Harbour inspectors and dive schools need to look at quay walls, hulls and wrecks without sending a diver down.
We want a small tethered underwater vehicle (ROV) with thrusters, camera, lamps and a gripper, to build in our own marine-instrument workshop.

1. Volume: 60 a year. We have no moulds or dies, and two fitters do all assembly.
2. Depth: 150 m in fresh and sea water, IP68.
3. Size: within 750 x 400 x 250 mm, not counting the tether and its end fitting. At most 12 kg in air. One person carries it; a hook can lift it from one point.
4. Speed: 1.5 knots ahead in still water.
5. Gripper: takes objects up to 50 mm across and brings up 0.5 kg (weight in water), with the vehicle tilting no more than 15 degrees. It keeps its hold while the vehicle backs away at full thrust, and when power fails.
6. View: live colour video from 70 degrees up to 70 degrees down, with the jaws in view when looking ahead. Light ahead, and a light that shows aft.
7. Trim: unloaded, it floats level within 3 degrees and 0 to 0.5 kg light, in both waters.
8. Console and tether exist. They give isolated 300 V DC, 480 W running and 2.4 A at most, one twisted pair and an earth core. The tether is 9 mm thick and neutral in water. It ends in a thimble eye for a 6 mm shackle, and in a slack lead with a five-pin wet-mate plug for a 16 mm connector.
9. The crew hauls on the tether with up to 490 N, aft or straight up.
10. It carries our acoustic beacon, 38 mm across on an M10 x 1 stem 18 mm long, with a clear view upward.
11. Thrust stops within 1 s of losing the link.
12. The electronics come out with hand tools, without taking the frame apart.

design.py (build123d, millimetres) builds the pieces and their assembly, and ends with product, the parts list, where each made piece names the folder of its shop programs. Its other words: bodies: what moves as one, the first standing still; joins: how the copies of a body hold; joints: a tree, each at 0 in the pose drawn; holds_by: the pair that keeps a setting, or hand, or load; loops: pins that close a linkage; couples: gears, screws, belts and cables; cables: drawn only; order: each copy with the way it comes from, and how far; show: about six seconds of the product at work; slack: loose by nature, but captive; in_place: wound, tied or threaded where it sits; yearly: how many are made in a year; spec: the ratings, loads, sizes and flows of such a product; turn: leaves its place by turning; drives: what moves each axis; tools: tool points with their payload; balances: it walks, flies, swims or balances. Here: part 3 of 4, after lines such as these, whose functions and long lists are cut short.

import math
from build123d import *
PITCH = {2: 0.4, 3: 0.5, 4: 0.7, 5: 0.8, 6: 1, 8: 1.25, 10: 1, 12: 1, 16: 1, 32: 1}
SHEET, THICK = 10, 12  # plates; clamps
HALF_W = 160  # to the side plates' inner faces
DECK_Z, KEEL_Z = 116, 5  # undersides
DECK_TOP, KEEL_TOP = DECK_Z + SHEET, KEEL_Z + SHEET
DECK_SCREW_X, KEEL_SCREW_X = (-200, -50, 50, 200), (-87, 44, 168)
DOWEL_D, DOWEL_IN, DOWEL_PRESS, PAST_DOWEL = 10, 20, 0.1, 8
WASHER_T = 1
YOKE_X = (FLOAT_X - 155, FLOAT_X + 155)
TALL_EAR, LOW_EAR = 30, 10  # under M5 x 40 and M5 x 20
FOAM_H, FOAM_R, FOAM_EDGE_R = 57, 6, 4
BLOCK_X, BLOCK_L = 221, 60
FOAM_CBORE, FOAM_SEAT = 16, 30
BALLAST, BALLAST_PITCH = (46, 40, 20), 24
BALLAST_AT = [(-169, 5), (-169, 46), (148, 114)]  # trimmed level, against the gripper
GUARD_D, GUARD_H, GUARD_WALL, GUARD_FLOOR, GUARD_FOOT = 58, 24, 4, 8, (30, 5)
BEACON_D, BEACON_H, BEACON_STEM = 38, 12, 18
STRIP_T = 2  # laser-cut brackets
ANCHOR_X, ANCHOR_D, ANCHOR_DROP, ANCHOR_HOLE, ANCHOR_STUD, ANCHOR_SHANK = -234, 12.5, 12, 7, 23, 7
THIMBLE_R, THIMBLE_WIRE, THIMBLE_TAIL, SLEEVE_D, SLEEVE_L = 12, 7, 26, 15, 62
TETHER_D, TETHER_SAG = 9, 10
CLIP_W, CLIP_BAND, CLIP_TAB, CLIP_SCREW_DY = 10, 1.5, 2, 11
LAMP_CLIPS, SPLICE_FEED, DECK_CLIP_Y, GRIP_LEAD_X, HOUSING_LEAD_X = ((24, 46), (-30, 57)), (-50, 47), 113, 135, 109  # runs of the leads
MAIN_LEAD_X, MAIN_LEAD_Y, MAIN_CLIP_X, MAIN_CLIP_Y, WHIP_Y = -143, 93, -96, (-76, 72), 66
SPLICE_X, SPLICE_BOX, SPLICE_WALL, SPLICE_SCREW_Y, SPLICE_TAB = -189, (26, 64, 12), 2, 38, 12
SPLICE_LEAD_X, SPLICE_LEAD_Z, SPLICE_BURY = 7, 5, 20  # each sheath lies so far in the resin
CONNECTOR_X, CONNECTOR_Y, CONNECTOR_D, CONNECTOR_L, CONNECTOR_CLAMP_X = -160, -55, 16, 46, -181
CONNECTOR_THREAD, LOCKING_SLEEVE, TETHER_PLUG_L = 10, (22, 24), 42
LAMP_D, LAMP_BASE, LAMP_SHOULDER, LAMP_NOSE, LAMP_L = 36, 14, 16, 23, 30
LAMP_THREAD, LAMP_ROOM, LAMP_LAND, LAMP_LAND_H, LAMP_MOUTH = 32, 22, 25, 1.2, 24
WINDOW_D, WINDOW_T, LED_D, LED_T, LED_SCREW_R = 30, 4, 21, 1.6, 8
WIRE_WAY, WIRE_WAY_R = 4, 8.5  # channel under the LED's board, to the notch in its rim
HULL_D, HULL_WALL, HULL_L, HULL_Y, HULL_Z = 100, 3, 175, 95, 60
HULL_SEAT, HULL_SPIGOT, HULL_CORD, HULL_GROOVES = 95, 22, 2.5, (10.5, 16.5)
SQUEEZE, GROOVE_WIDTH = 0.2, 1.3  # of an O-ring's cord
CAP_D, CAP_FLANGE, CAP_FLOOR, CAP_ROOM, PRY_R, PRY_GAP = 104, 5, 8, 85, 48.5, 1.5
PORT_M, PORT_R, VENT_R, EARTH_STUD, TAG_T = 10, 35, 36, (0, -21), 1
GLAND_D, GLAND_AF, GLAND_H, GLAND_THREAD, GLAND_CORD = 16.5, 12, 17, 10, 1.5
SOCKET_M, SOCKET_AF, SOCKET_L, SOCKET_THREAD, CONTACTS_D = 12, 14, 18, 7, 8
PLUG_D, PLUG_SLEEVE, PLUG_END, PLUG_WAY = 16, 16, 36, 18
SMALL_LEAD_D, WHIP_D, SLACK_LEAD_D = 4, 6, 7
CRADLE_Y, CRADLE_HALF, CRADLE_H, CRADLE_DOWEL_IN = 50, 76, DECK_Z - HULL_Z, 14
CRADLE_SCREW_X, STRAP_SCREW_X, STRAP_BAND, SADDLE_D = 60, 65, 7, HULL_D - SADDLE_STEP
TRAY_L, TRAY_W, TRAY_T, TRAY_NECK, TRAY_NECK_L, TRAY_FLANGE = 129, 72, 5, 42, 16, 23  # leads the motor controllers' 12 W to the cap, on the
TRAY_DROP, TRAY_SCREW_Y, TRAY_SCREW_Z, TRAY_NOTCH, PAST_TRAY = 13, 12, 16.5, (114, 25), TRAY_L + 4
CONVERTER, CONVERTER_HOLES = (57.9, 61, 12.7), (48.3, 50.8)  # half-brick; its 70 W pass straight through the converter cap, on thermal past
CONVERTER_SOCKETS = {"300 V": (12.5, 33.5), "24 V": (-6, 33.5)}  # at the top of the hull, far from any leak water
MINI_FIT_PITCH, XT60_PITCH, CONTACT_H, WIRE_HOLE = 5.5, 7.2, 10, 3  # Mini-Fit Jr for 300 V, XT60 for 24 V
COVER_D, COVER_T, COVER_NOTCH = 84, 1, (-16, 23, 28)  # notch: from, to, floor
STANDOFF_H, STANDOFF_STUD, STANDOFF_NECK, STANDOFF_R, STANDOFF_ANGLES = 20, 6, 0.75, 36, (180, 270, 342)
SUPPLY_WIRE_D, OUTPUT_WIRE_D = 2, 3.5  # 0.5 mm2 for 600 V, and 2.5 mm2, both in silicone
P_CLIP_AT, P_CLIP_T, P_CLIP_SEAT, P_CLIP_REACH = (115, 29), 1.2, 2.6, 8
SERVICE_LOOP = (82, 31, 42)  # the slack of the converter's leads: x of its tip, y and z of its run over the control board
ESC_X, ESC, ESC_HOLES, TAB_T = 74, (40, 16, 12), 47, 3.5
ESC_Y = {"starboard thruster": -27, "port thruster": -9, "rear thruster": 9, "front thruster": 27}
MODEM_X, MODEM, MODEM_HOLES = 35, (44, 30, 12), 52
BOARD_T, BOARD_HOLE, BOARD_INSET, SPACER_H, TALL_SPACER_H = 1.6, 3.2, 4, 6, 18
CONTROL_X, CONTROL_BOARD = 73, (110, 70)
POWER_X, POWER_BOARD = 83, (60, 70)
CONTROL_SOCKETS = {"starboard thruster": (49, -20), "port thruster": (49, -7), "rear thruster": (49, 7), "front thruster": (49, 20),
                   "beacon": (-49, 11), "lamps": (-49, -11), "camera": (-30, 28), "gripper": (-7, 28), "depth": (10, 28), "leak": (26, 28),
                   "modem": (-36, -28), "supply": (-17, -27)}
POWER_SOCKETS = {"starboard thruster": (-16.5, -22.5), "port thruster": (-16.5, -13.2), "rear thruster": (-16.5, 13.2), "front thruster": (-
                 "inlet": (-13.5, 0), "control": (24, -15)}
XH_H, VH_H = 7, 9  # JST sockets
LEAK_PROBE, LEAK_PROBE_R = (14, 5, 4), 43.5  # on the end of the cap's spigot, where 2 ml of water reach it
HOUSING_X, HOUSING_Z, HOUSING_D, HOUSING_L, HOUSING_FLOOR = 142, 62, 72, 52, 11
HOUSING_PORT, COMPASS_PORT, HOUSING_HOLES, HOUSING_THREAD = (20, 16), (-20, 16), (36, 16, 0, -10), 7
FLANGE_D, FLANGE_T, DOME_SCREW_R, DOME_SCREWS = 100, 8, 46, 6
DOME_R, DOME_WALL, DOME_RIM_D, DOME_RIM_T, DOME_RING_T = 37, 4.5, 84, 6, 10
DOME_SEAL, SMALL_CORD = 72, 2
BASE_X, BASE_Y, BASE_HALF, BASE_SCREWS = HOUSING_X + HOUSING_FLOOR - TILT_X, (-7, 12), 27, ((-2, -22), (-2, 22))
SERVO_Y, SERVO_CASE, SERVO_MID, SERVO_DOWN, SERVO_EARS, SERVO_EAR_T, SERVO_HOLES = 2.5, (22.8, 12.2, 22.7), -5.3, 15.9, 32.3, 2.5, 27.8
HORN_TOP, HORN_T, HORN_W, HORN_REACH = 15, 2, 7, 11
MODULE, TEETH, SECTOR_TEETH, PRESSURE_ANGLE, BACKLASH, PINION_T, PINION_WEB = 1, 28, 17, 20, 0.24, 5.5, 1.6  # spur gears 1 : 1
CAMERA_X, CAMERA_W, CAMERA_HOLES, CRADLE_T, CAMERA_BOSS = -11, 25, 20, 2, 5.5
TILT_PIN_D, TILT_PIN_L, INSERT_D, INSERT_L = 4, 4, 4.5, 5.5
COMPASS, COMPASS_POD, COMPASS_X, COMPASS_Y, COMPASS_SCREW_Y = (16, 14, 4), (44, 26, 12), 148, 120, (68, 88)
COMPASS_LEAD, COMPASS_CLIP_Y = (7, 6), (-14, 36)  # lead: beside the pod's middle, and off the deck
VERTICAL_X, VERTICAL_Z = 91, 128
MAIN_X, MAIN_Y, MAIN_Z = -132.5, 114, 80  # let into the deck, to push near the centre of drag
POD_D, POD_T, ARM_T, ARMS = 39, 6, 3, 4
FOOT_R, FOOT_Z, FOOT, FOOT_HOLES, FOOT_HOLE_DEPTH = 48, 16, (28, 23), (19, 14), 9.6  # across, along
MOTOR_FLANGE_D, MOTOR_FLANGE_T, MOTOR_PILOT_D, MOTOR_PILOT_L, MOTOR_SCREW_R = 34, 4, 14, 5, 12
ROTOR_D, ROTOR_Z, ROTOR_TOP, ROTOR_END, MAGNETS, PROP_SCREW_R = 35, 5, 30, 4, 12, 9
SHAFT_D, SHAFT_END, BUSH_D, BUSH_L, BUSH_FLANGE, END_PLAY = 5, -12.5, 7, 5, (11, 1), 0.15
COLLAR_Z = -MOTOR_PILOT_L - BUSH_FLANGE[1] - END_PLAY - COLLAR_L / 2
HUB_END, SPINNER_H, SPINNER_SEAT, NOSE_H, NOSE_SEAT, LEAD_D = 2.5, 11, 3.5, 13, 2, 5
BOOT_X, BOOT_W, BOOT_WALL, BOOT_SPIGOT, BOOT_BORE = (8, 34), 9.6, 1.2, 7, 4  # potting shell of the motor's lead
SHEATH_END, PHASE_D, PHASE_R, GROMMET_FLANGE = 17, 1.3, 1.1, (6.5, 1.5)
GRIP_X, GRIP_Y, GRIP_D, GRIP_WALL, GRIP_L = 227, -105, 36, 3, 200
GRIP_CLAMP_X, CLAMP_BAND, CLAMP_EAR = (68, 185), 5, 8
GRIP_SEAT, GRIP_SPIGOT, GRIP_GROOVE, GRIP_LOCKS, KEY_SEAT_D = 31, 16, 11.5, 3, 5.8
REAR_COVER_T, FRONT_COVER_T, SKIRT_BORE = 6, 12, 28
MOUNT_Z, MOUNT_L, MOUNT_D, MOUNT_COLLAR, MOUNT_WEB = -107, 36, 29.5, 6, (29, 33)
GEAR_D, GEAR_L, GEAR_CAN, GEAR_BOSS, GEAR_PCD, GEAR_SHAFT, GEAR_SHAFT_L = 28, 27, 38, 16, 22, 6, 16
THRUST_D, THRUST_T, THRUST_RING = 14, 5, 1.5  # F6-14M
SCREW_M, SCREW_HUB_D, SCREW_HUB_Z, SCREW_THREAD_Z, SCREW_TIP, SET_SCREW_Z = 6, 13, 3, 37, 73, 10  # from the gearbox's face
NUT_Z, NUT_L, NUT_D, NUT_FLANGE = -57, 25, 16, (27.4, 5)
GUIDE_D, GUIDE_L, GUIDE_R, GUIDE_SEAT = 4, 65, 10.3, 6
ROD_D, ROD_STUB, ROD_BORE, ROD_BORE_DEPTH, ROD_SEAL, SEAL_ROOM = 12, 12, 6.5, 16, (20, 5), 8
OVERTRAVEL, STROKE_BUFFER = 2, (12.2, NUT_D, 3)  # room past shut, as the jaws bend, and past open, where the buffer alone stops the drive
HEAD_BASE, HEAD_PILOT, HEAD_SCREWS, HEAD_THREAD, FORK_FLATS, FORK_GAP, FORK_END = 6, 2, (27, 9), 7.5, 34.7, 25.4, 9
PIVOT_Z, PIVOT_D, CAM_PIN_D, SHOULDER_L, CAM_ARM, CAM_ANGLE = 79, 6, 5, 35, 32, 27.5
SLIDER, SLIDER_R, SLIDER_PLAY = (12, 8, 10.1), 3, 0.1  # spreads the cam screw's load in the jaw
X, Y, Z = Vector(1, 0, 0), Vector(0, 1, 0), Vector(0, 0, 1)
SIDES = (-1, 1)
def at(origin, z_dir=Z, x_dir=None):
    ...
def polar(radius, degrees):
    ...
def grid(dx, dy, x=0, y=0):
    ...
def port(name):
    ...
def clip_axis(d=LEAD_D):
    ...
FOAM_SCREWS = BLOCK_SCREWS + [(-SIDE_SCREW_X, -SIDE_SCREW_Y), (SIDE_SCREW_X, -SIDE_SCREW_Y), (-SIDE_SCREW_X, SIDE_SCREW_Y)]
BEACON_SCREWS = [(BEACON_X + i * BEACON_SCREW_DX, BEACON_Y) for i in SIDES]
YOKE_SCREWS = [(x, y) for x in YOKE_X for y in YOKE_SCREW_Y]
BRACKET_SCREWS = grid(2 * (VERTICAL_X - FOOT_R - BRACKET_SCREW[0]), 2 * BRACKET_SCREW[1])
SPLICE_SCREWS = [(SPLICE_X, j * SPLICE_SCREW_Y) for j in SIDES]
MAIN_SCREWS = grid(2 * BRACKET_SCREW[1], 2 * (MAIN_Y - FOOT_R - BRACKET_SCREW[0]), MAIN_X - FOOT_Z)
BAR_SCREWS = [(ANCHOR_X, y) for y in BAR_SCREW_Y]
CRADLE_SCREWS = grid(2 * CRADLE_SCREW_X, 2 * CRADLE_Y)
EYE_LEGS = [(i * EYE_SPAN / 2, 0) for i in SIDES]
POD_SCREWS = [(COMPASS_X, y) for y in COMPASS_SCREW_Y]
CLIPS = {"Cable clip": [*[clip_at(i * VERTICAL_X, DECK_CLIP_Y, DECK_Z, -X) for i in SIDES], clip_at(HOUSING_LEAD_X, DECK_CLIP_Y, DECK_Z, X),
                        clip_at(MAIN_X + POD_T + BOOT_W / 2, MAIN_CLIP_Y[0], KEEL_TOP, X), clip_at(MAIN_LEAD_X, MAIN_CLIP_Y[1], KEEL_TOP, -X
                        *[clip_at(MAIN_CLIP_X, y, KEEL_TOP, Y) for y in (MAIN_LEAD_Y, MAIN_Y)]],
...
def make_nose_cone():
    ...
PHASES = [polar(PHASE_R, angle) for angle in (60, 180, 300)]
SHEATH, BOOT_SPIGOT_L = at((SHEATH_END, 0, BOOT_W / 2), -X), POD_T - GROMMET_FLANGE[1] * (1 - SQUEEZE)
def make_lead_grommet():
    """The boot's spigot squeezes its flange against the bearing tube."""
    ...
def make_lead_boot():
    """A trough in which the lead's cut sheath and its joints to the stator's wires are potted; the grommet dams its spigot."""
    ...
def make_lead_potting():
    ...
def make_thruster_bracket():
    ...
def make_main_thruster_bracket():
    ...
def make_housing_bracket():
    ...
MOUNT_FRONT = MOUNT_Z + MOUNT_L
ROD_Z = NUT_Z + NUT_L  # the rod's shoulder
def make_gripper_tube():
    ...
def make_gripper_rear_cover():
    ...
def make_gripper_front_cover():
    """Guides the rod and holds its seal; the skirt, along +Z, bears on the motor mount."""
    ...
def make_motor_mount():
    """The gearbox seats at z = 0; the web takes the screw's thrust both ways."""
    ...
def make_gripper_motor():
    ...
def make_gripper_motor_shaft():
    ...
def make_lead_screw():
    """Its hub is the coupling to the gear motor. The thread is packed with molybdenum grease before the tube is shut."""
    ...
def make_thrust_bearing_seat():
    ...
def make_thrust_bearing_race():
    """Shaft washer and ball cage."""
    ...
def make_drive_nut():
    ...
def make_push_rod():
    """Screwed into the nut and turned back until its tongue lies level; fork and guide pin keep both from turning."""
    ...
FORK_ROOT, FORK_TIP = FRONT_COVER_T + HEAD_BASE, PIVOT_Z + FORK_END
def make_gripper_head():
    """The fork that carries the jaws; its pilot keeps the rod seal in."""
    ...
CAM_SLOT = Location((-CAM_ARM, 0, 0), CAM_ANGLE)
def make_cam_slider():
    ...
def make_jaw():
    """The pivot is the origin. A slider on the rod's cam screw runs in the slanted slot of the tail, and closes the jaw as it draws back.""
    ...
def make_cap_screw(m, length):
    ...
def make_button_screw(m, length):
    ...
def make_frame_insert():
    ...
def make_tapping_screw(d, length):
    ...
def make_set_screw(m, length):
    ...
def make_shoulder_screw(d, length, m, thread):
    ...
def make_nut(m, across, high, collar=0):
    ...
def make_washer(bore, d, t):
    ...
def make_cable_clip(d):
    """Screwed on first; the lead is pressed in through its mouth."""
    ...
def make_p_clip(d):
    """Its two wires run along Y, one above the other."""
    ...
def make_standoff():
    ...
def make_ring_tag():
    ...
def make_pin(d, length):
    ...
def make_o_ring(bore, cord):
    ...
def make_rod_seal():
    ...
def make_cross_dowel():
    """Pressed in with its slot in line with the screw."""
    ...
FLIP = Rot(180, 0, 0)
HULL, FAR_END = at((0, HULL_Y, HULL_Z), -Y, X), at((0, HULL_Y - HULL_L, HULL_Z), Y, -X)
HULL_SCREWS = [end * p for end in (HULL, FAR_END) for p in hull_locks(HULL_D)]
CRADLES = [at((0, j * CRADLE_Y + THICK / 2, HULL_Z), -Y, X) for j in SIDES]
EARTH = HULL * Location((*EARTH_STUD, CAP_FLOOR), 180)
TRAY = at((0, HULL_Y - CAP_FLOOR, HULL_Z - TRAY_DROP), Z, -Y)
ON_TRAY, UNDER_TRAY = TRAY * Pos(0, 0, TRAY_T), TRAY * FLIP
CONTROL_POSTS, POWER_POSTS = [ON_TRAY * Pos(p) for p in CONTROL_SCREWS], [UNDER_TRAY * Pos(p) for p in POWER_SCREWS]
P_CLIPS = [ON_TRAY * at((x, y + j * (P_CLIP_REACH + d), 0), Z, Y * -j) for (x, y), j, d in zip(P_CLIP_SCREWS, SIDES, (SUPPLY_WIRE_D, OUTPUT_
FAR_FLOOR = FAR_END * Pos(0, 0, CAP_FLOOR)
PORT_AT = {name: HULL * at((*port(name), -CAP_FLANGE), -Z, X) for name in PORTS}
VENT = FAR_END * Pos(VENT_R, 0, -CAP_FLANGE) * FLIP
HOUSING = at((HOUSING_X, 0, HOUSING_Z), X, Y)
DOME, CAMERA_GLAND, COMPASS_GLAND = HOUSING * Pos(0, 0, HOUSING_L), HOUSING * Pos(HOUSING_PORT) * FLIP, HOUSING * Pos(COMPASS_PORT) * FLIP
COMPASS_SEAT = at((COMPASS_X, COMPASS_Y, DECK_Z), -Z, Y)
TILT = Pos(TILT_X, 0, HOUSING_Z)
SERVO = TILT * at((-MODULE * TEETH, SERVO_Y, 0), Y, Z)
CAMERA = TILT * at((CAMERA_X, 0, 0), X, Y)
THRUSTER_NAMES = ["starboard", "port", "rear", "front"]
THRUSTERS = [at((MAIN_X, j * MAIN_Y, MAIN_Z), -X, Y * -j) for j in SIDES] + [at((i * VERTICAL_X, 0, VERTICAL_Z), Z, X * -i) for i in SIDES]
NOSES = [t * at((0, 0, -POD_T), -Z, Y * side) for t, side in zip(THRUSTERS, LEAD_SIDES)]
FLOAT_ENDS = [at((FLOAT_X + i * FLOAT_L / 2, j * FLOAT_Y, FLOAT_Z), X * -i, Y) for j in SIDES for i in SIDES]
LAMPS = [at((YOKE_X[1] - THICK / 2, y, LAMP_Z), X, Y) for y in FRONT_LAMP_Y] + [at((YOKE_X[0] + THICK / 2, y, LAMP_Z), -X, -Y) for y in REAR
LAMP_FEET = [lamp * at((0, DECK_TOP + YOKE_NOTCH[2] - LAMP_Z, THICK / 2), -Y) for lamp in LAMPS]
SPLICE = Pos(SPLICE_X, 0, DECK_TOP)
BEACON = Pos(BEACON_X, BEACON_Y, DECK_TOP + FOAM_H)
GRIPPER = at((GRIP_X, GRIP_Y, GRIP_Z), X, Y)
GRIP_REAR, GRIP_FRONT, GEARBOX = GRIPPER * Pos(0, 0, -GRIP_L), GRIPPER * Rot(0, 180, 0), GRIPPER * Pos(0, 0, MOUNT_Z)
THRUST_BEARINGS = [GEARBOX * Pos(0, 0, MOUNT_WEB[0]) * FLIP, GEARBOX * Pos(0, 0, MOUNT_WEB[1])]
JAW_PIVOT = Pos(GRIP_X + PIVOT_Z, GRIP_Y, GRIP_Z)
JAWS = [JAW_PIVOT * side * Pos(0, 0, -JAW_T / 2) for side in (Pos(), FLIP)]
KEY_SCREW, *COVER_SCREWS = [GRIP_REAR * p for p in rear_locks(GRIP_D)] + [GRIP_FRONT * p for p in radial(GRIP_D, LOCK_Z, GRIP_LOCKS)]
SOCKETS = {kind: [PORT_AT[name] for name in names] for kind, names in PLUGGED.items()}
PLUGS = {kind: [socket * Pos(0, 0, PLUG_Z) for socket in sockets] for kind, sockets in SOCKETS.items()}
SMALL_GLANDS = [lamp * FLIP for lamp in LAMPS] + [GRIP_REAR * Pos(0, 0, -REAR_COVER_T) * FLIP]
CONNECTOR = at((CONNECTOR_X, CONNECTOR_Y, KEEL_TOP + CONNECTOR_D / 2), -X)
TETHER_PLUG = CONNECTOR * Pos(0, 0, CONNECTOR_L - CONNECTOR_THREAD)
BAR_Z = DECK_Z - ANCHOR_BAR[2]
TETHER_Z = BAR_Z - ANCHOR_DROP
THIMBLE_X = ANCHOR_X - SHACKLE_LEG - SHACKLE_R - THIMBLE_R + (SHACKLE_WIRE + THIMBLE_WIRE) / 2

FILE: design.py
WASHERED = {"Cradle": [Pos(x, y, DECK_TOP) for x, y in CRADLE_SCREWS],  # seats of the screws that bear on polyethylene
            "Strap": [Pos(x, y, HULL_Z - LOW_EAR) * FLIP for x, y in grid(2 * STRAP_SCREW_X, 2 * CRADLE_Y)],
            "Yoke": [Pos(x, y, DECK_TOP + TALL_EAR) for x, y in YOKE_SCREWS],
            "Clamp": [Pos(x, y, KEEL_TOP + TALL_EAR) for x, y in GRIP_SCREWS],
            "Connector": [Pos(x, y, KEEL_TOP + LOW_EAR) for x, y in CONNECTOR_SCREWS]}
ON_WASHER = {kind: [seat * Pos(0, 0, WASHER_T) for seat in seats] for kind, seats in WASHERED.items()}
FRAME_JOINTS = [(x, j, z + SHEET / 2) for stations, z in ((KEEL_SCREW_X, KEEL_Z), (DECK_SCREW_X, DECK_Z)) for j in SIDES for x in stations]


def across(x, y, z):
    """A clamp that stands across the vehicle, centred on x."""
    return at((x - THICK / 2, y, z), X, Y)


def placed(piece, places):
    return [place * piece for place in places]


if __name__ == "__main__":
    assembly = Compound(children=[
        at((0, -HALF_W, 0), -Y, X) * make_starboard_side_plate(),  # Starboard side plate-1
        at((0, HALF_W + SHEET, 0), -Y, X) * make_port_side_plate(),  # Port side plate-1
        Pos(0, 0, DECK_Z) * make_deck(),  # Deck-1
        Pos(0, 0, KEEL_Z) * make_bottom_plate(),  # Bottom plate-1
        *placed(make_frame_insert(), [Pos(x, y, DECK_Z) for x, y in DECK_THREADS] + [Pos(x, y, KEEL_Z) for x, y in KEEL_THREADS]),  # Frame insert
        *placed(make_cross_dowel(), [Pos(x, j * (HALF_W - DOWEL_IN), z) for x, j, z in FRAME_JOINTS]),  # Cross dowel
        *placed(make_cross_dowel(), [cradle * Pos(x, y, THICK / 2) for cradle in CRADLES for x, y in CRADLE_DOWELS]),  # Cross dowel
        *placed(make_button_screw(5, 35), [at((x, j * (HALF_W + SHEET), z), Y * j) for x, j, z in FRAME_JOINTS]),  # Frame screw, thread lock
        *placed(make_hull_cradle(), CRADLES),  # Hull cradle
        *placed(make_washer(5.3, 10, WASHER_T), [seat for seats in WASHERED.values() for seat in seats]),  # Clamp washer
        *placed(make_button_screw(5, 30), ON_WASHER["Cradle"]),  # Cradle screw, thread lock
        *placed(make_hull_strap(), [cradle * Rot(0, 0, 180) for cradle in CRADLES]),  # Hull strap
        *placed(make_cap_screw(5, 30), ON_WASHER["Strap"]),  # Strap screw, thread lock
        *placed(make_ballast_weight(), [Pos(x, y, KEEL_TOP) for x, y in BALLAST_AT]),  # Ballast weight
        *placed(make_cap_screw(5, 30), [Pos(x, y, KEEL_TOP + BALLAST[2]) for x, y in BALLAST_SCREWS]),  # Ballast screw, thread lock

        *placed(make_float_tube(), FLOAT_ENDS[::2]),  # Float tube
        *placed(make_float_cap(), FLOAT_ENDS),  # Float cap
        *placed(make_o_ring(53, SMALL_CORD), [end * Pos(0, 0, FLOAT_GROOVE) for end in FLOAT_ENDS]),  # Float O-ring
        across(YOKE_X[0], 0, DECK_TOP) * make_rear_yoke(),  # Rear yoke-1
        across(YOKE_X[1], 0, DECK_TOP) * make_front_yoke(),  # Front yoke-1
        *placed(make_cap_screw(5, 40), ON_WASHER["Yoke"]),  # Yoke screw, thread lock
        *placed(make_corner_float(), [Location((i * BLOCK_X, 0, DECK_TOP), turn) for i in SIDES for turn in (180, 0)]),  # Corner float
        Location((0, 0, DECK_TOP), 180) * make_starboard_float(),  # Starboard float-1
        Pos(0, 0, DECK_TOP) * make_port_float(),  # Port float-1
        *placed(make_washer(5.3, 15, WASHER_T), [Pos(x, y, DECK_TOP + FOAM_SEAT) for x, y in FOAM_SCREWS]),  # Float washer
        *placed(make_cap_screw(5, 40), [Pos(x, y, DECK_TOP + FOAM_SEAT + WASHER_T) for x, y in FOAM_SCREWS]),  # Float screw

        BEACON * make_beacon_bracket(),  # Beacon bracket-1
        BEACON * Pos(0, 0, STRIP_T) * make_beacon_guard_ring(),  # Beacon guard ring-1
        BEACON * Pos(0, 0, STRIP_T + GUARD_FLOOR) * make_beacon(),  # Beacon-1
        BEACON * FLIP * make_nut(10, 16, 5),  # Beacon nut, thread lock-1
        *placed(make_cap_screw(5, 65), [Pos(x, y, DECK_TOP + FOAM_H + STRIP_T) for x, y in BEACON_SCREWS]),  # Beacon screw
        Pos(0, 0, DECK_TOP) * make_lifting_eye(),  # Lifting eye-1
        *placed(make_eye_plate(), [Pos(0, 0, DECK_TOP), Pos(0, 0, DECK_Z - STRIP_T)]),  # Eye plate
        *placed(make_nut(6, 10, 5.2), [face * Pos(leg) for face in (Pos(0, 0, DECK_TOP + STRIP_T), Pos(0, 0, DECK_Z - STRIP_T) * FLIP) for leg in EYE_LEGS]),  # Eye nut, thread lock
        Pos(ANCHOR_X, 0, BAR_Z) * make_anchor_bar(),  # Anchor bar-1
        *placed(make_button_screw(5, 20), [Pos(x, y, BAR_Z) * FLIP for x, y in BAR_SCREWS]),  # Bar screw, thread lock
        Pos(ANCHOR_X, 0, BAR_Z) * FLIP * make_tether_anchor(),  # Tether anchor-1
        Pos(ANCHOR_X, 0, DECK_Z) * make_washer(8.4, 16, 1.6),  # Anchor washer-1
        Pos(ANCHOR_X, 0, DECK_Z + 1.6) * make_nut(8, 13, 6.8, 9.2),  # Anchor nut-1
        Pos(ANCHOR_X, 0, TETHER_Z) * make_shackle(),  # Shackle-1
        at((ANCHOR_X, 0, TETHER_Z), -Y, Z) * make_shackle_pin(),  # Shackle pin-1
        at((ANCHOR_X, SHACKLE_HALF, TETHER_Z), Y) * make_nut(6, 10, 5.2, 7),  # Shackle nut-1
        at((THIMBLE_X, 0, TETHER_Z), -Y, X) * make_tether_thimble(),  # Tether thimble-1
        CONNECTOR * make_tether_connector(),  # Tether connector-1
        TETHER_PLUG * make_tether_plug(),  # Tether plug-1
        across(CONNECTOR_CLAMP_X, CONNECTOR_Y, KEEL_TOP) * make_connector_clamp(),  # Connector clamp-1
        *placed(make_cap_screw(5, 20), ON_WASHER["Connector"]),  # Connector screw, thread lock
        SPLICE * make_splice_box(),  # Splice box-1
        SPLICE * make_splice_potting(),  # Splice potting-1
        *placed(make_button_screw(5, 10), [Pos(x, y, DECK_TOP + SPLICE_WALL) for x, y in SPLICE_SCREWS]),  # Splice box screw
        COMPASS_SEAT * make_compass_pod(),  # Compass pod-1
        COMPASS_SEAT * IN_POD * block(*COMPASS),  # Compass-1
        COMPASS_SEAT * make_compass_potting(),  # Compass potting-1
        *placed(make_button_screw(5, 12), [Pos(x, y, DECK_Z - TAB_T) * FLIP for x, y in POD_SCREWS]),  # Pod screw
        *placed(make_cable_clip(LEAD_D), CLIPS["Cable clip"]),  # Cable clip
        *placed(make_cable_clip(SMALL_LEAD_D), CLIPS["Small clip"]),  # Small clip
        *placed(make_cable_clip(WHIP_D), CLIPS["Whip clip"]),  # Whip clip
        *placed(make_button_screw(5, 10), [clip * Pos(0, CLIP_SCREW_DY, CLIP_TAB) for clip in ALL_CLIPS.values()]),  # Clip screw

        *placed(make_lamp_body(), LAMPS),  # Lamp body
        *placed(make_lamp_bezel(), LAMPS),  # Lamp bezel
        *placed(make_lamp_window(), [lamp * Pos(0, 0, WINDOW_Z) for lamp in LAMPS]),  # Lamp window
        *placed(make_o_ring(LAMP_LAND, GLAND_CORD), [lamp * Pos(0, 0, LAMP_NOSE + LAMP_LAND_H / 2) for lamp in LAMPS]),  # Window O-ring
        *placed(make_led_module(), [lamp * Pos(0, 0, LAMP_BASE) for lamp in LAMPS]),  # LED module
        *placed(make_cap_screw(2, 6), [lamp * Pos(i * LED_SCREW_R, 0, LAMP_BASE + LED_T) for lamp in LAMPS for i in SIDES]),  # LED screw
        *placed(make_washer(4.3, 9, 0.8), LAMP_FEET),  # Lamp washer
        *placed(make_cap_screw(4, 50), [foot * Pos(0, 0, 0.8) for foot in LAMP_FEET]),  # Lamp screw, thread lock

        HULL * make_hull_tube(),  # Hull tube-1
        HULL * make_connector_cap(),  # Connector cap-1
        FAR_END * make_converter_cap(),  # Converter cap-1

        *placed(make_o_ring(HULL_SEAT - HULL_CORD * (2 - SQUEEZE), HULL_CORD), [end * Pos(0, 0, z) for end in (HULL, FAR_END) for z in HULL_GROOVES]),  # Hull O-ring
        *placed(make_button_screw(3, 6), HULL_SCREWS),  # Hull screw
        *placed(make_bulkhead_socket(), SOCKETS["Thruster"]),  # Thruster socket
        *placed(make_bulkhead_socket(), SOCKETS["Accessory"]),  # Accessory socket
        *placed(make_bulkhead_socket(), SOCKETS["Camera"]),  # Camera socket
        *placed(make_bulkhead_socket(), SOCKETS["Whip"]),  # Whip socket
        *placed(make_cable_plug(), PLUGS["Thruster"]),  # Thruster plug
        *placed(make_cable_plug(), PLUGS["Accessory"]),  # Accessory plug
        *placed(make_cable_plug(), PLUGS["Camera"]),  # Camera plug
        *placed(make_cable_plug(), PLUGS["Whip"]),  # Whip plug
        *placed(make_penetrator(SMALL_LEAD_D), [*SMALL_GLANDS, COMPASS_GLAND]),  # Penetrator
        CAMERA_GLAND * make_penetrator(LEAD_D),  # Camera penetrator-1
        PORT_AT["depth"] * make_depth_sensor(),  # Depth sensor-1
        VENT * make_vent_plug(),  # Vent plug-1
        *placed(make_o_ring(PORT_M, GLAND_CORD), [p * Pos(0, 0, GLAND_CORD * (1 - SQUEEZE) / 2) for p in (*SMALL_GLANDS, CAMERA_GLAND, VENT, *PORT_AT.values(), COMPASS_GLAND)]),  # Port O-ring
        HULL * Pos(0, 0, -CAP_FLANGE) * FLIP * make_anode(),  # Anode-1
        EARTH * make_ring_tag(),  # Earth tag-1
        EARTH * Pos(0, 0, TAG_T) * make_cap_screw(4, 8),  # Earth screw-1

        TRAY * make_tray(),  # Tray-1
        *placed(make_cap_screw(4, 12), [HULL * Pos(x, y, CAP_FLOOR + TRAY_T) for x, y in TRAY_SCREWS]),  # Tray screw
        FAR_FLOOR * make_converter(),  # Converter-1
        FAR_FLOOR * Pos(0, 0, CONVERTER[2]) * make_converter_board(),  # Converter board-1
        *placed(make_cap_screw(3, 20), [FAR_FLOOR * Pos(x, y, CONVERTER[2] + BOARD_T) for x, y in CONVERTER_SCREWS]),  # Converter screw
        *placed(make_standoff(), [FAR_FLOOR * Pos(x, y) for x, y in STANDOFFS]),  # Standoff
        FAR_FLOOR * Pos(0, 0, STANDOFF_H) * make_converter_cover(),  # Converter cover-1
        *placed(make_button_screw(3, 6), [FAR_FLOOR * Pos(x, y, STANDOFF_H + COVER_T) for x, y in STANDOFFS]),  # Standoff screw
        P_CLIPS[0] * make_p_clip(2 * SUPPLY_WIRE_D),  # Supply clip-1
        P_CLIPS[1] * make_p_clip(2 * OUTPUT_WIRE_D),  # Output clip-1
        *placed(make_washer(4.3, 9, 0.8), [ON_TRAY * Pos(x, y, P_CLIP_SEAT) for x, y in P_CLIP_SCREWS]),  # P-clip washer
        *placed(make_cap_screw(4, 8), [ON_TRAY * Pos(x, y, P_CLIP_SEAT + 0.8) for x, y in P_CLIP_SCREWS]),  # P-clip screw
        *placed(make_motor_controller(), [ON_TRAY * Pos(ESC_X, y) for y in ESC_Y.values()]),  # Motor controller
        UNDER_TRAY * Location((MODEM_X, 0, 0), 90) * make_modem(),  # Modem-1
        *placed(make_cap_screw(3, 8), [ON_TRAY * Pos(x, y, TAB_T) for x, y in ESC_SCREWS] + [UNDER_TRAY * Pos(x, y, TAB_T) for x, y in MODEM_SCREWS]),  # Module screw
        ON_TRAY * Pos(CONTROL_X, 0, TALL_SPACER_H) * make_control_board(),  # Control board-1
        *placed(make_washer(3.2, 6, TALL_SPACER_H), CONTROL_POSTS),  # Tall spacer
        *placed(make_cap_screw(3, 25), [post * Pos(0, 0, TALL_SPACER_H + BOARD_T) for post in CONTROL_POSTS]),  # Long board screw
        UNDER_TRAY * Location((POWER_X, 0, SPACER_H), 180) * make_power_board(),  # Power board-1
        *placed(make_washer(3.2, 6, SPACER_H), POWER_POSTS),  # Board spacer
        *placed(make_cap_screw(3, 12), [post * Pos(0, 0, SPACER_H + BOARD_T) for post in POWER_POSTS]),  # Board screw
        HULL * Pos(0, -LEAK_PROBE_R, HULL_SPIGOT) * block(*LEAK_PROBE),  # Leak probe-1
        UNDER_TRAY * Pos(MODEM_X, 0, MODEM[2]) * block(18, 36, 8, 5),  # Desiccant bag-1

        HOUSING * make_camera_housing(),  # Camera housing-1
        Pos(HOUSING_X - STRIP_T, 0, KEEL_TOP) * make_housing_bracket(),  # Housing bracket-1
        *placed(make_cap_screw(3, 8), [HOUSING * Pos(x, y, -STRIP_T) * FLIP for x, y in grid(*HOUSING_HOLES)]),  # Housing screw, thread lock
        DOME * make_dome(),  # Dome-1
        DOME * make_dome_ring(),  # Dome ring-1
        DOME * Pos(0, 0, -SMALL_CORD * (1 - SQUEEZE) / 2) * make_o_ring(DOME_SEAL, SMALL_CORD),  # Dome O-ring-1
        *placed(make_cap_screw(3, 16), [DOME * Pos(*polar(DOME_SCREW_R, 360 * k / DOME_SCREWS), DOME_RING_T) for k in range(DOME_SCREWS)]),  # Dome screw
        TILT * make_camera_bracket(),  # Camera bracket-1
        *placed(make_cap_screw(3, 8), [HOUSING * Pos(x, y, HOUSING_FLOOR + TAB_T) for x, y in BASE_SCREWS]),  # Module screw
        *placed(make_washer(3, INSERT_D + 0.05, INSERT_L), [TILT * hub * FLIP for hub in TILT_HUBS]),  # Pivot insert
        SERVO * make_tilt_servo(),  # Tilt servo-1
        SERVO * make_tilt_servo_output(),  # Tilt servo output-1
        *placed(make_tapping_screw(2.2, 9.5), [SERVO * Pos(x, 0) * FLIP for x in SERVO_SCREW_X]),  # Servo screw
        SERVO * Pos(0, 0, PINION_Z) * make_tilt_pinion(),  # Tilt pinion-1
        SERVO * Pos(0, 0, HORN_TOP + PINION_WEB) * make_cap_screw(2, 6),  # Horn screw, thread lock-1
        TILT * make_camera_cradle(),  # Camera cradle-1
        *placed(make_shoulder_screw(TILT_PIN_D, TILT_PIN_L, 3, 5), [TILT * hub * Pos(0, 0, TILT_PIN_L) for hub in TILT_HUBS]),  # Tilt pivot screw, thread lock
        CAMERA * make_camera(),  # Camera-1
        *placed(make_tapping_screw(2.2, 6.5), [CAMERA * Pos(x, y, BOARD_T) for x, y in grid(CAMERA_HOLES, CAMERA_HOLES)]),  # Camera screw

        *placed(make_nozzle(), THRUSTERS),  # Nozzle
        *placed(make_bearing_tube(), THRUSTERS),  # Bearing tube
        *placed(make_lead_grommet(), [nose * Pos(MOTOR_SCREW_R, 0, -POD_T) * FLIP for nose in NOSES]),  # Lead grommet
        *placed(make_lead_boot(), NOSES),  # Lead boot
        *placed(make_lead_potting(), NOSES),  # Lead potting
        *placed(make_thruster_stator(), THRUSTERS),  # Thruster stator
        *placed(make_thruster_rotor(), THRUSTERS),  # Thruster rotor
        *placed(make_thruster_bush(), [t * end for t in THRUSTERS for end in (Pos(0, 0, STATOR_TOP), Pos(0, 0, -MOTOR_PILOT_L) * FLIP)]),  # Thruster bush
        *placed(make_shaft_collar(), [t * Pos(0, 0, COLLAR_Z) for t in THRUSTERS]),  # Shaft collar
        *placed(make_set_screw(3, 4), [t * at((SHAFT_D / 2 + 3.5, 0, COLLAR_Z), X) for t in THRUSTERS]),  # Collar screw, thread lock
        *placed(make_right_hand_propeller(), THRUSTERS[::2]),  # Right-hand propeller
        *placed(make_left_hand_propeller(), THRUSTERS[1::2]),  # Left-hand propeller
        *placed(make_tail_cone(), [t * Location((0, 0, HUB_TOP), 90) for t in THRUSTERS]),  # Tail cone
        *placed(make_cap_screw(3, 10), [t * Pos(i * PROP_SCREW_R, 0, HUB_TOP + SPINNER_SEAT) for t in THRUSTERS for i in SIDES]),  # Hub screw, thread lock
        *placed(make_nose_cone(), NOSES),  # Nose cone
        *placed(make_cap_screw(3, 12), [nose * Pos(0, j * MOTOR_SCREW_R, NOSE_SEAT) for nose in NOSES for j in SIDES]),  # Nose screw, thread lock
        *placed(make_tapping_screw(3.5, 9.5), [t * p for t in THRUSTERS for p in foot_places(STRIP_T)]),  # Foot screw
        *placed(make_main_thruster_bracket(), [at((MAIN_X - FOOT_Z, j * (MAIN_Y - FOOT_R), DECK_Z), -Z, Y * -j) for j in SIDES]),  # Main thruster bracket
        *placed(make_thruster_bracket(), [t * Pos(FOOT_R, 0, DECK_TOP - VERTICAL_Z) for t in THRUSTERS[2:]]),  # Thruster bracket
        *placed(make_button_screw(5, 12), [Pos(x, y, DECK_TOP + STRIP_T) for x, y in BRACKET_SCREWS]),  # Bracket screw, thread lock
        *placed(make_button_screw(5, 12), [Pos(x, y, DECK_Z - STRIP_T) * FLIP for x, y in MAIN_SCREWS]),  # Bracket screw, thread lock
        *placed(make_button_screw(5, 12), [Pos(x, y, KEEL_TOP + STRIP_T) for x, y in HOUSING_FOOT_SCREWS]),  # Bracket screw, thread lock

        GRIP_REAR * make_gripper_tube(),  # Gripper tube-1
        GRIP_REAR * make_gripper_rear_cover(),  # Gripper rear cover-1
        GRIP_FRONT * make_gripper_front_cover(),  # Gripper front cover-1
        *placed(make_o_ring(27.5, SMALL_CORD), [end * Pos(0, 0, GRIP_GROOVE) for end in (GRIP_REAR, GRIP_FRONT)]),  # Cover O-ring
        *placed(make_button_screw(3, 6), COVER_SCREWS),  # Cover screw
        KEY_SCREW * make_cap_screw(3, 6),  # Key screw-1
        GEARBOX * make_gripper_motor(),  # Gripper motor-1
        GEARBOX * make_gripper_motor_shaft(),  # Gripper motor shaft-1
        GEARBOX * make_motor_mount(),  # Motor mount-1
        *placed(make_cap_screw(3, 40), [GEARBOX * Pos(*polar(GEAR_PCD / 2, 45 + 90 * k), MOUNT_L) for k in range(4)]),  # Mount screw, thread lock
        GEARBOX * make_lead_screw(),  # Lead screw-1
        GEARBOX * at((GEAR_SHAFT / 2 + 3.5, 0, SET_SCREW_Z), X) * make_set_screw(3, 4),  # Coupling screw, thread lock-1
        *placed(make_thrust_bearing_seat(), THRUST_BEARINGS),  # Thrust bearing seat
        *placed(make_thrust_bearing_race(), THRUST_BEARINGS),  # Thrust bearing race
        THRUST_BEARINGS[1] * Pos(0, 0, THRUST_T) * make_nut(6, 10, 5.2, 7),  # Bearing nut-1
        GRIPPER * Pos(0, -GUIDE_R, MOUNT_FRONT - GUIDE_SEAT) * make_pin(GUIDE_D, GUIDE_L),  # Guide pin-1
        GRIPPER * Pos(0, 0, NUT_Z) * make_drive_nut(),  # Drive nut-1
        GRIPPER * Pos(0, 0, ROD_Z) * make_push_rod(),  # Push rod-1
        GRIPPER * Pos(0, 0, ROD_Z) * make_washer(*STROKE_BUFFER),  # Stroke buffer-1
        GRIPPER * Pos(0, 0, FRONT_COVER_T - SEAL_ROOM) * make_rod_seal(),  # Rod seal-1
        GRIPPER * make_gripper_head(),  # Gripper head-1
        *placed(make_cap_screw(3, 12), [GRIPPER * Pos(x, y, FORK_ROOT) for x, y in grid(*HEAD_SCREWS)]),  # Head screw, thread lock
        *placed(make_jaw(), JAWS),  # Jaw
        *placed(make_cam_slider(), [jaw * CAM_SLOT * Pos(0, 0, SLIDER_PLAY) for jaw in JAWS]),  # Cam slider
        JAW_PIVOT * Pos(-CAM_ARM, 0, SHOULDER_L / 2) * make_shoulder_screw(CAM_PIN_D, SHOULDER_L, 4, 8),  # Cam screw-1
        JAW_PIVOT * FLIP * Pos(-CAM_ARM, 0, SHOULDER_L / 2) * make_nut(4, 7, 3.2, 5),  # Cam nut-1
        JAW_PIVOT * Pos(0, 0, FORK_FLATS / 2) * make_shoulder_screw(PIVOT_D, SHOULDER_L, 5, 9.5),  # Pivot screw-1
        JAW_PIVOT * FLIP * Pos(0, 0, SHOULDER_L - FORK_FLATS / 2) * make_nut(5, 8, 4.7, 6.2),  # Pivot nut-1
        *placed(make_gripper_clamp(), [across(x, GRIP_Y, KEEL_TOP) for x in GRIP_CLAMP_X]),  # Gripper clamp
        *placed(make_cap_screw(5, 40), ON_WASHER["Clamp"]),  # Clamp screw, thread lock
    ])


# ---------------------------------------------------------------- the product

def spot(place, x=0, y=0, z=0):
    return (place * Pos(x, y, z)).position


def way(place, x=0, y=0, z=1):
    return spot(place, x, y, z) - place.position


def route(d, corners, body="frame", radius=None):
    """Points of a lead along straight runs, with each corner bent to a little over three diameters."""
    corners = [Vector(c) for c in corners]
    runs = [(b - a).normalized() for a, b in zip(corners, corners[1:])]
    points = [(corners[0], runs[0])]
    for corner, before, after in zip(corners[1:], runs, runs[1:]):
        setback = (radius or 3.2 * d) * math.tan(math.radians(before.get_angle(after)) / 2)
        points += [(corner - before * setback, before), (corner + after * setback, after)]
    points.append((corners[-1], runs[-1]))
    return [[body, list(p), list(run)] for p, run in points]


def lead(d, start, *steps, finish="black rubber", body="frame", radius=None, leaves=None, on=Pos()):
    """Each step is a point in the coordinates of the place it lies on, or only those that change. Its first run may lie on another body, which it leaves."""
    corners = [Vector(start)]
    for step in steps:
        corners.append(Vector(*{**dict(zip("xyz", corners[-1])), **step}.values()) if isinstance(step, dict) else Vector(step))
    corners = [spot(on, *corner) for corner in corners]
    through = route(d, corners, leaves or body, radius)[:2] + route(d, corners, body, radius)[2:]
    return {"d": d, "finish": finish, "through": through}


def plugged(name, d, *steps, **slant):
    """An outside lead that turns in beside the port side plate, and ends in its plug on the hull."""
    tail = spot(PORT_AT[name], z=PLUG_END)
    corner = tail + Y * 3.25 * d
    return lead(d, *steps, {"y": corner.Y, **slant}, corner, tail)


def from_boot(k):
    return spot(NOSES[k] * SHEATH)


def into_splice(k):
    end = spot(SPLICE * SPLICE_SHEATHS[k])
    return {"x": end.X, "z": end.Z}, end


def inboard(d, *steps, colour="black"):
    return lead(d, *steps, finish=colour + " rubber", on=TRAY)


def dry_end(name, dy=0, dz=0):
    y, z = port(name)
    return GLAND_THREAD - CAP_FLANGE - CAP_FLOOR, y + dy, z + TRAY_DROP + dz


def into_socket(name, rise=6.5, height=XH_H):
    """The last corners of a lead that is plugged into the control board from above."""
    x, y = CONTROL_SOCKETS[name]
    top = Vector(CONTROL_X + x, y, TRAY_T + TALL_SPACER_H + BOARD_T + height)
    return top + Z * rise, top


def up_the_side(name, height=XH_H):
    """The same, for a lead that comes up between the tray and the tube."""
    above, top = into_socket(name, height=height)
    return {"x": top.X, "y": top.Y + math.copysign(13, top.Y)}, {"z": above.Z}, above, top


def power_plug(name, height=3):
    x, y = POWER_SOCKETS[name]
    return Vector(POWER_X - x, y, -SPACER_H - BOARD_T - height)


def service_loop(d, pole, held, socket, pitch):
    """The last corners of one pole: from its P-clip round the tray's end, back over the control board, and into the converter's board."""
    (x, y), (tip, run_y, run_z) = CONVERTER_SOCKETS[socket], SERVICE_LOOP
    aside = pole * d / 2
    return ({"x": PAST_TRAY - aside}, {"y": math.copysign(run_y, held.Y), "z": run_z - aside}, {"x": tip},
            {"y": aside / 2 - x, "z": y + TRAY_DROP - aside}, (CONVERTER_BOARD_X - CONTACT_H, pole * pitch / 2 - x, y + TRAY_DROP))


def controller_leads(name, side, *phase_way):
    """Phases, supply and pulses; they leave on either side of the screws."""
    near, far, plug = ESC_X - ESC[0] / 2, ESC_X + ESC[0] / 2, power_plug(name) + X * 3
    y, pulse_y, z = ESC_Y[name] + 5 * side, ESC_Y[name] - 5 * side, TRAY_T + 8
    above, top = into_socket(name, 5)
    return [inboard(3, dry_end(name), {"x": 4}, *phase_way, {"x": near, "z": z}),
            inboard(3, (far, y, z), {"x": 126}, {"y": plug.Y, "z": plug.Z}, plug, colour="red"),
            inboard(1.5, (far, pulse_y, z + 2), {"x": 102}, (116, top.Y, 19), {"x": PAST_TRAY}, {"z": above.Z}, above, top, colour="white")]


def copies(name, *numbers):
    """copies("Pin", 3) is Pin-3; copies("Pin", 3, 5) are Pin-3 to Pin-5."""
    return [f"{name}-{k}" for k in range(numbers[0], numbers[-1] + 1)]


def put(what, side=None, travel=60):
    what = [what] if isinstance(what, str) else what
    return {"put": what} if side is None else {"put": what, "from": list(side), "travel": travel}


def made(name, material, finish, **more):
    return {name: {"folder": name.lower().replace(" ", "_").replace("-", "_"), "material": material, "finish": finish, **more}}


def unit(name, material, finish, grams, *threads):
    return {"bought": name, "material": material, "finish": finish, "grams": grams, **({"threads": list(threads)} if threads else {})}


def thread(male, d, start, end):
    start, end = ([0, 0, p] if isinstance(p, (int, float)) else list(p) for p in (start, end))
    return {"male": male, "d": d, "pitch": PITCH[d], "from": start, "to": end}


def a4(size, finish="stainless steel"):
    return {"bought": size, "material": STAINLESS, "finish": finish}


def subsea_connector(kind, contacts):
    return {f"{kind} socket": unit(f"subsea bulkhead connector M10 x 1, keyed, {contacts}, 600 m", STAINLESS, "stainless steel", 15, PORT_THREAD, thread(True, SOCKET_M, PLUG_Z, SOCKET_L)),
            f"{kind} plug": unit(f"subsea cable plug with face seal and locking sleeve, moulded on its lead, keyed, {contacts}, 600 m", "epoxy", "black plastic", 6,
                                 thread(False, SOCKET_M, 0, SOCKET_THREAD))}


def o_ring(size):
    return {"bought": "ORING " + size, "material": "rubber NBR", "finish": "black rubber"}


def thruster_steps(k):
    jet, foot, n = way(THRUSTERS[k]), way(THRUSTERS[k], 1, 0, 0), k + 1
    prop = f"{('Right', 'Left')[k % 2]}-hand propeller-{k // 2 + 1}"
    steps = [put(f"Bearing tube-{n}"), put(f"Lead grommet-{n}", -jet), put(f"Thruster stator-{n}", jet),
             put(f"Thruster bush-{2 * n - 1}", jet), put(f"Thruster bush-{2 * n}", -jet),
             put(f"Thruster rotor-{n}", jet), put(f"Shaft collar-{n}", -jet), put(f"Collar screw, thread lock-{n}", way(THRUSTERS[k], 1, 0, 0)),
             put(f"Nozzle-{n}", -jet), put(f"Lead boot-{n}", -jet), {"put": [f"Lead potting-{n}"], "in_place": "poured"},
             put(f"Nose cone-{n}", -jet), put(copies("Nose screw, thread lock", 2 * n - 1, 2 * n), -jet),
             put(prop, jet), put(f"Tail cone-{n}", jet), put(copies("Hub screw, thread lock", 2 * n - 1, 2 * n), jet),
             put(f"{('Main thruster', 'Thruster')[k // 2]} bracket-{k % 2 + 1}", foot), put(copies("Foot screw", 4 * n - 3, 4 * n), foot)]
    return {"group": THRUSTER_NAMES[k] + " thruster", "steps": steps}


def lamp_steps(k):
    beam, n = way(LAMPS[k]), k + 1
    return {"group": f"lamp {n}", "steps": [
        put(f"Lamp body-{n}"), put(f"Port O-ring-{n}", -beam), put(f"Penetrator-{n}", -beam), put(f"LED module-{n}", beam),
        put(copies("LED screw", 2 * n - 1, 2 * n), beam), put(f"Window O-ring-{n}", beam), put(f"Lamp window-{n}", beam), put(f"Lamp bezel-{n}", beam)]}


def float_steps(n):
    caps = [{"group": f"float cap {k}", "steps": [put(f"Float cap-{k}"), put(f"Float O-ring-{k}", way(FLOAT_ENDS[k - 1]))]} for k in (2 * n - 1, 2 * n)]
    return [*caps, {"group": f"float {n}", "steps": [put(f"Float tube-{n}"), put(f"@float cap {2 * n - 1}", -X), put(f"@float cap {2 * n}", X)]}]


def washer_steps(kind, side, travel=60):
    owners = [name for name, seats in WASHERED.items() for seat in seats]
    washers = [f"Clamp washer-{k + 1}" for k, name in enumerate(owners) if name == kind]
    return put(washers, side, travel), put(copies(kind + " screw, thread lock", 1, len(washers)), side, travel)


def clip_steps(face):
    numbers, names = zip(*[(k + 1, name) for k, (name, clip) in enumerate(ALL_CLIPS.items()) if round(clip.position.Z) == face])
    side = way(ALL_CLIPS[names[0]])
    return put(list(names), side), put([f"Clip screw-{n}" for n in numbers], side)


def plug_steps(kind):
    """Plugs come in through the long window of the port side plate."""
    return [{"put": [f"{kind} plug-{k + 1}"], "path": [[0, 10, 0], [-p.position.X, 0, HULL_Z - p.position.Z], [0, 60, 0]]} for k, p in enumerate(PLUGS[kind])]


ALUMINIUM, STAINLESS = "aluminium 6061-T6", "stainless steel 316"
YELLOW, BLACK, ANODISED, DARK_STEEL = "#e8b80c", "#1c1c1f plastic", "black anodised", "blackened steel"
THRUSTER_MOTOR = "flooded brushless outrunner motor 2814, frameless, potted stator, vented bell, Hall-free back-EMF commutation, 24 V 100 W, 0.2 N m"
GRIPPER_MOTOR = "planetary gear motor 28 mm, 24 V, 500 rpm, 0.25 N m, with suppression capacitors"
SERVO_UNIT = "hobby servo micro 13 g, metal gears, potentiometer, 0.18 N m"
THRUST_BEARING, SHACKLE = "thrust ball bearing F6-14M, 6 x 14 x 5", "D shackle 6 mm with screw pin, stainless A4"
PORT_THREAD = thread(True, PORT_M, 0, -GLAND_THREAD)
POLES = ((-1, "black rubber"), (1, "red rubber"))
PROPELLERS = [name + " propeller" for name in THRUSTER_NAMES]
JAW_SIDES = (("port", 1), ("starboard", -1))
DOWELS = {"Bottom plate-1": (1, 6), "Deck-1": (7, 14), "Hull cradle-1": (15, 18), "Hull cradle-2": (19, 22)}
CONVERTER_BOARD_X = HULL_L - 2 * CAP_FLOOR - CONVERTER[2] - BOARD_T
SUPPLY_HELD, OUTPUT_HELD = (spot(TRAY.inverse() * clip, z=d + P_CLIP_T) for clip, d in zip(P_CLIPS, (SUPPLY_WIRE_D, OUTPUT_WIRE_D)))
CAMERA_LEAD_X = BASE_X - HOUSING_FLOOR + GLAND_THREAD
UNDER_DECK, ON_KEEL = DECK_Z - clip_axis(), KEEL_TOP + clip_axis()
SMALL_ON_DECK, SMALL_UNDER_DECK, SMALL_ON_KEEL = (face + out * clip_axis(SMALL_LEAD_D) for face, out in ((DECK_TOP, 1), (DECK_Z, -1), (KEEL_TOP, 1)))

# Supply rails
#   300 V DC, 2.4 A   isolated, from the console by the tether. The console's latching stop button opens its contactor, which cuts every drive.
#                     The tether's earth core is bonded to the connector cap, for the console's insulation monitor.
#                     The whip socket's tails end in a latching Mini-Fit plug on the converter's board, which has the 5 A fuse, the capacitors and their bleeder.
#   24 V, 29 A        from the XT60 socket on the converter's board to the power board: an 8 A fuse for each motor controller, a 5 A fuse for the control board.
#                     All loads together take 18.5 A, and 26.5 A at their peaks.
#   24 V branches     on the control board, each with its own fuse: logic and modem 1 A, camera housing 1 A, lamps 1.5 A, gripper 2 A, beacon 0.5 A.
#                     All 24 V fuses sit in holders.
#   5 V, 1 A          regulator on the logic branch: microcontroller, current amplifier, depth sensor, leak probe.
#   12 V and 5 V, 1 A regulators on the camera branch: camera; tilt servo and compass.
# Loads
#   four thrusters    4 A each, 6 A at peak: a motor controller each, 3 x 0.5 mm2 to a plug on the hull; pulses from the control board, which stop 0.5 s after the link is lost.
#   gripper motor     0.9 A: DRV8870 bridge on the control board, limited to 1.1 A; 2 x 0.34 mm2. An INA240 reads a shunt in the motor's own lead, so the microcontroller
#                     sees the winding's current while the bridge chops too. From 60 ms after a start it switches off when that stays over 0.9 A for 10 ms:
#                     at a grip, at a jam, or on the buffer at the open end, which is the axis's home. No run lasts longer than 2.5 s.
#   three lamps       0.25 A each: MOSFET dimmer on the control board; one lead to the splice box, three from it.
#   tilt servo        pulse output of the control board, by the camera housing's 8-core lead; camera and modem share its video line.
#   modem             carries video and the control board's serial port up the tether's twisted pair.
#   sensors           depth sensor and compass on the I2C bus, the compass by four cores that pass through the camera housing; leak probe and the board's thermistor on inputs.
#                     The compass gives pitch too: at full ahead the vertical pair holds the vehicle level, with 5 N each.
CABLES = [
    # tether, its slack lead and the whip to the hull
    lead(TETHER_D + 1, (THIMBLE_X - THIMBLE_TAIL - SLEEVE_L, 0, TETHER_Z), {"x": -410}, {"x": -480, "y": 8, "z": TETHER_Z - TETHER_SAG}, body="shackle", radius=300),
    lead(TETHER_D, (-480, 8, TETHER_Z - TETHER_SAG), {"x": -570, "y": 18}, {"x": -635, "y": -70}, finish=YELLOW + " rubber", body="shackle", radius=120),
    lead(SLACK_LEAD_D, (THIMBLE_X - THIMBLE_TAIL - SLEEVE_L, 0, TETHER_Z - 4), (-409, 0, 85), (-412, -28, 48), (-310, -72, 33),
         (-255, CONNECTOR_Y, KEEL_TOP + CONNECTOR_D / 2), spot(TETHER_PLUG, z=TETHER_PLUG_L), radius=24, leaves="shackle"),
    plugged("tether", WHIP_D, spot(CONNECTOR), {"x": -135}, {"y": WHIP_Y, "z": KEEL_TOP + clip_axis(WHIP_D)}, {"x": -50}),
    # thrusters
    *[lead(PHASE_D, (MOTOR_SCREW_R + x, y, -POD_T - ROTOR_Z), {"z": BOOT_W / 2 - x}, {"x": SHEATH_END}, on=nose) for nose in NOSES for x, y in PHASES],
    plugged("starboard thruster", LEAD_D, from_boot(0), {"z": ON_KEEL}, {"y": -64}, (-132, -46, 29), (MAIN_LEAD_X, -22, 29), {"y": 2, "z": ON_KEEL},
            {"y": MAIN_LEAD_Y}, {"x": -59}, z=30),
    plugged("port thruster", LEAD_D, from_boot(1), {"z": ON_KEEL}, {"x": -72}, x=-66, z=38),
    *[plugged(name + " thruster", LEAD_D, from_boot(k), {"y": 42}, {"y": 62, "z": UNDER_DECK}) for k, name in ((2, "rear"), (3, "front"))],
    # lamps
    *[lead(SMALL_LEAD_D, spot(LAMPS[k], z=GLAND_THREAD), {"x": 98}, (62, j * 45, 174), (42, j * LAMP_CLIPS[0][1], SMALL_ON_DECK), {"x": 14},
           {"x": -20, "y": j * LAMP_CLIPS[1][1]}, {"x": -100}, *into_splice(k)) for k, j in enumerate(SIDES)],

    lead(SMALL_LEAD_D, spot(LAMPS[2], z=GLAND_THREAD), {"x": -130}, {"y": -SPLICE_FEED[1], "z": SMALL_ON_DECK}, *into_splice(2)),
    plugged("lamps", SMALL_LEAD_D, into_splice(3)[1], {"y": SPLICE_FEED[1] + 3}, {"x": -104}, (-76, 66, SMALL_UNDER_DECK), {"x": SPLICE_FEED[0]}),
    *[lead(1, (i * SPLICE_LEAD_X, -SHEATH_Y, SPLICE_LEAD_Z + pole), (SPLICE_LEAD_X, SHEATH_Y, SPLICE_LEAD_Z + pole), finish=colour, on=SPLICE) for i in SIDES for pole, colour in POLES],
    *[lead(1, (-SPLICE_LEAD_X, SHEATH_Y, SPLICE_LEAD_Z + pole), {"y": SHEATH_Y - 4}, {"x": SPLICE_LEAD_X}, {"y": SHEATH_Y}, finish=colour, on=SPLICE) for pole, colour in POLES],
    *[lead(1, (0.6 * i, 0, GLAND_THREAD), {"z": LAMP_BASE - 0.7}, {"y": WIRE_WAY_R + 0.5}, {"z": LAMP_BASE + 6}, {"x": 6.4 * i, "y": 5.5}, {"z": LAMP_BASE + LED_T}, finish=colour, on=lamp)
      for lamp in LAMPS for i, colour in POLES],
    # beacon, camera housing, compass and gripper
    plugged("beacon", SMALL_LEAD_D, spot(BEACON, z=STRIP_T + GUARD_FLOOR - BEACON_STEM), {"z": 100}, x=40, z=102),
    plugged("camera", LEAD_D, spot(CAMERA_GLAND, z=-GLAND_THREAD), {"x": HOUSING_LEAD_X}, {"y": 100, "z": UNDER_DECK}),
    lead(SMALL_LEAD_D, spot(COMPASS_GLAND, z=-GLAND_THREAD), {"x": 112}, {"y": -42, "z": 93}, (COMPASS_X + COMPASS_LEAD[0], -42, SMALL_UNDER_DECK),
         {"y": 43}, {"y": 61, "z": DECK_Z - COMPASS_LEAD[1]}, spot(COMPASS_SEAT * POD_SHEATH)),
    lead(1.2, spot(POD_SHEATH), spot(IN_POD, -COMPASS[0] / 2, 5, 3), on=COMPASS_SEAT),
    plugged("gripper", SMALL_LEAD_D, spot(SMALL_GLANDS[-1], z=-GLAND_THREAD), {"x": -10}, {"z": 62}, {"x": GRIP_LEAD_X}, {"y": -80}, {"y": -60, "z": SMALL_ON_KEEL}, {"y": 72}, {"x": 64}),
    *[lead(1, spot(SMALL_GLANDS[-1], i, 0, -GLAND_THREAD), spot(GRIP_REAR, i, 0, GRIP_SPIGOT), spot(GEARBOX, i * 8.5, 0, -GEAR_L - GEAR_CAN - 3), finish=colour)
      for i, colour in POLES],
    # inside the hull: supply; both pairs reach 100 past the tube's mouth, where they are plugged into the converter's board
    *[lead(SUPPLY_WIRE_D, dry_end("tether", i), {"x": 3 + i / 2}, (22, i - 27, i - 16), {"x": 60}, (82 - i, -38, i - 9), SUPPLY_HELD + (-15 - i, 0, i),
           *service_loop(SUPPLY_WIRE_D, i, SUPPLY_HELD, "300 V", MINI_FIT_PITCH), finish=colour, on=TRAY) for i, colour in POLES],
    inboard(1.8, dry_end("tether", dz=2.5), {"x": 9}, {"y": 11, "z": EARTH_STUD[1] + TRAY_DROP}, {"x": 1.5}, colour="green and yellow"),
    *[lead(OUTPUT_WIRE_D, power_plug("inlet", 0) - X * i * XT60_PITCH / 2, {"z": -22.5}, (92 - 1.8 * i, 35.5, -18.5), OUTPUT_HELD + (-18.5 - 1.8 * i, 0, i * OUTPUT_WIRE_D / 2),
           *service_loop(OUTPUT_WIRE_D, i, OUTPUT_HELD, "24 V", XT60_PITCH), finish=colour, on=TRAY) for i, colour in POLES],
    inboard(2, power_plug("control", VH_H), {"z": -25.5}, {"y": -28, "z": -22}, {**up_the_side("supply")[0], "z": -8}, *up_the_side("supply", VH_H)[1:], colour="red"),
    *controller_leads("starboard thruster", 1, (17, -39.5, -2), {"x": 34, "z": 12}, (46, -32, 13)),
    *controller_leads("port thruster", -1, {"x": 40, "y": -14}),
    *controller_leads("rear thruster", 1, (20, -8, 18), (42, 4, 13)),
    *controller_leads("front thruster", -1, (19, 22, 13)),
    # inside the hull: signals and small loads
    inboard(1.5, dry_end("tether", -2.7), {"x": 0}, (12, -16, -6), {"x": MODEM_X - MODEM[1] / 2}, colour="blue"),
    inboard(2, (into_socket("modem")[1].X, -MODEM[0] / 2, -8), *up_the_side("modem"), colour="grey"),
    *[inboard(2, dry_end(name), *into_socket(name, 14)) for name in ("beacon", "lamps")],
    inboard(3, dry_end("camera"), {"x": 5}, (22, 27, 42), *into_socket("camera", 10), colour="grey"),
    inboard(2, dry_end("gripper"), {"x": 4}, (17, 41, -1), *up_the_side("gripper")),
    inboard(2, dry_end("depth"), {"x": 6}, (30, 39, -7), *up_the_side("depth")),
    inboard(1.2, (HULL_SPIGOT - CAP_FLOOR + LEAK_PROBE[2], 0, TRAY_DROP - LEAK_PROBE_R), {"x": 24}, (50, 28, -20), (80, 38, -11), (87, 41, -4), {"z": 20},
            {"x": into_socket("leak")[1].X, "y": 38, "z": 27}, {"z": into_socket("leak", 4)[0].Z}, *into_socket("leak", 4)),
    # inside the camera housing
    lead(1.2, (CAMERA_LEAD_X, *COMPASS_PORT), {"x": -37}, {"y": 19, "z": 15.5}, {"x": CAMERA_LEAD_X}, on=TILT),
    lead(2, (-MODULE * TEETH, -8.5, SERVO_MID + SERVO_CASE[0] / 2), {"z": 17.5}, {"y": HOUSING_PORT[0]}, {"x": CAMERA_LEAD_X}, finish="orange rubber", on=TILT),
    {"d": 1.5, "finish": "grey rubber", "through": [  # the camera's lead leaves on the tilt axis
        *lead(1.5, (CAMERA_X + BOARD_T, -10.5, 0), {"x": 7.5}, {"y": -28}, {"x": 1}, body="camera", on=TILT)["through"],
        *lead(1.5, (-22, -28, 0), {"x": -33}, {"y": -20, "z": 16}, {"y": 21}, {"x": CAMERA_LEAD_X}, on=TILT)["through"]]},
]

product = {
    "name": "Tethered underwater inspection ROV",
    "yearly": 60,
    "pieces": {
        **made("Starboard side plate", "PP", YELLOW + " plastic"),
        **made("Port side plate", "PP", YELLOW + " plastic"),
        **made("Deck", "HDPE", BLACK),
        **made("Bottom plate", "HDPE", BLACK),
        **made("Hull cradle", "HDPE", BLACK),
        **made("Hull strap", "HDPE", BLACK),
        **made("Front yoke", "HDPE", BLACK),
        **made("Rear yoke", "HDPE", BLACK),
        **made("Gripper clamp", "HDPE", BLACK),
        **made("Connector clamp", "HDPE", BLACK),
        **made("Ballast weight", STAINLESS, "stainless steel"),
        **made("Float tube", ALUMINIUM, YELLOW + " paint"),
        **made("Float cap", "PVC", BLACK),
        **made("Corner float", "foam", "#232326 paint"),  # all three floats are rigid closed-cell PVC subsea foam of 160 kg/m3
        **made("Starboard float", "foam", "#232326 paint"),
        **made("Port float", "foam", "#232326 paint"),
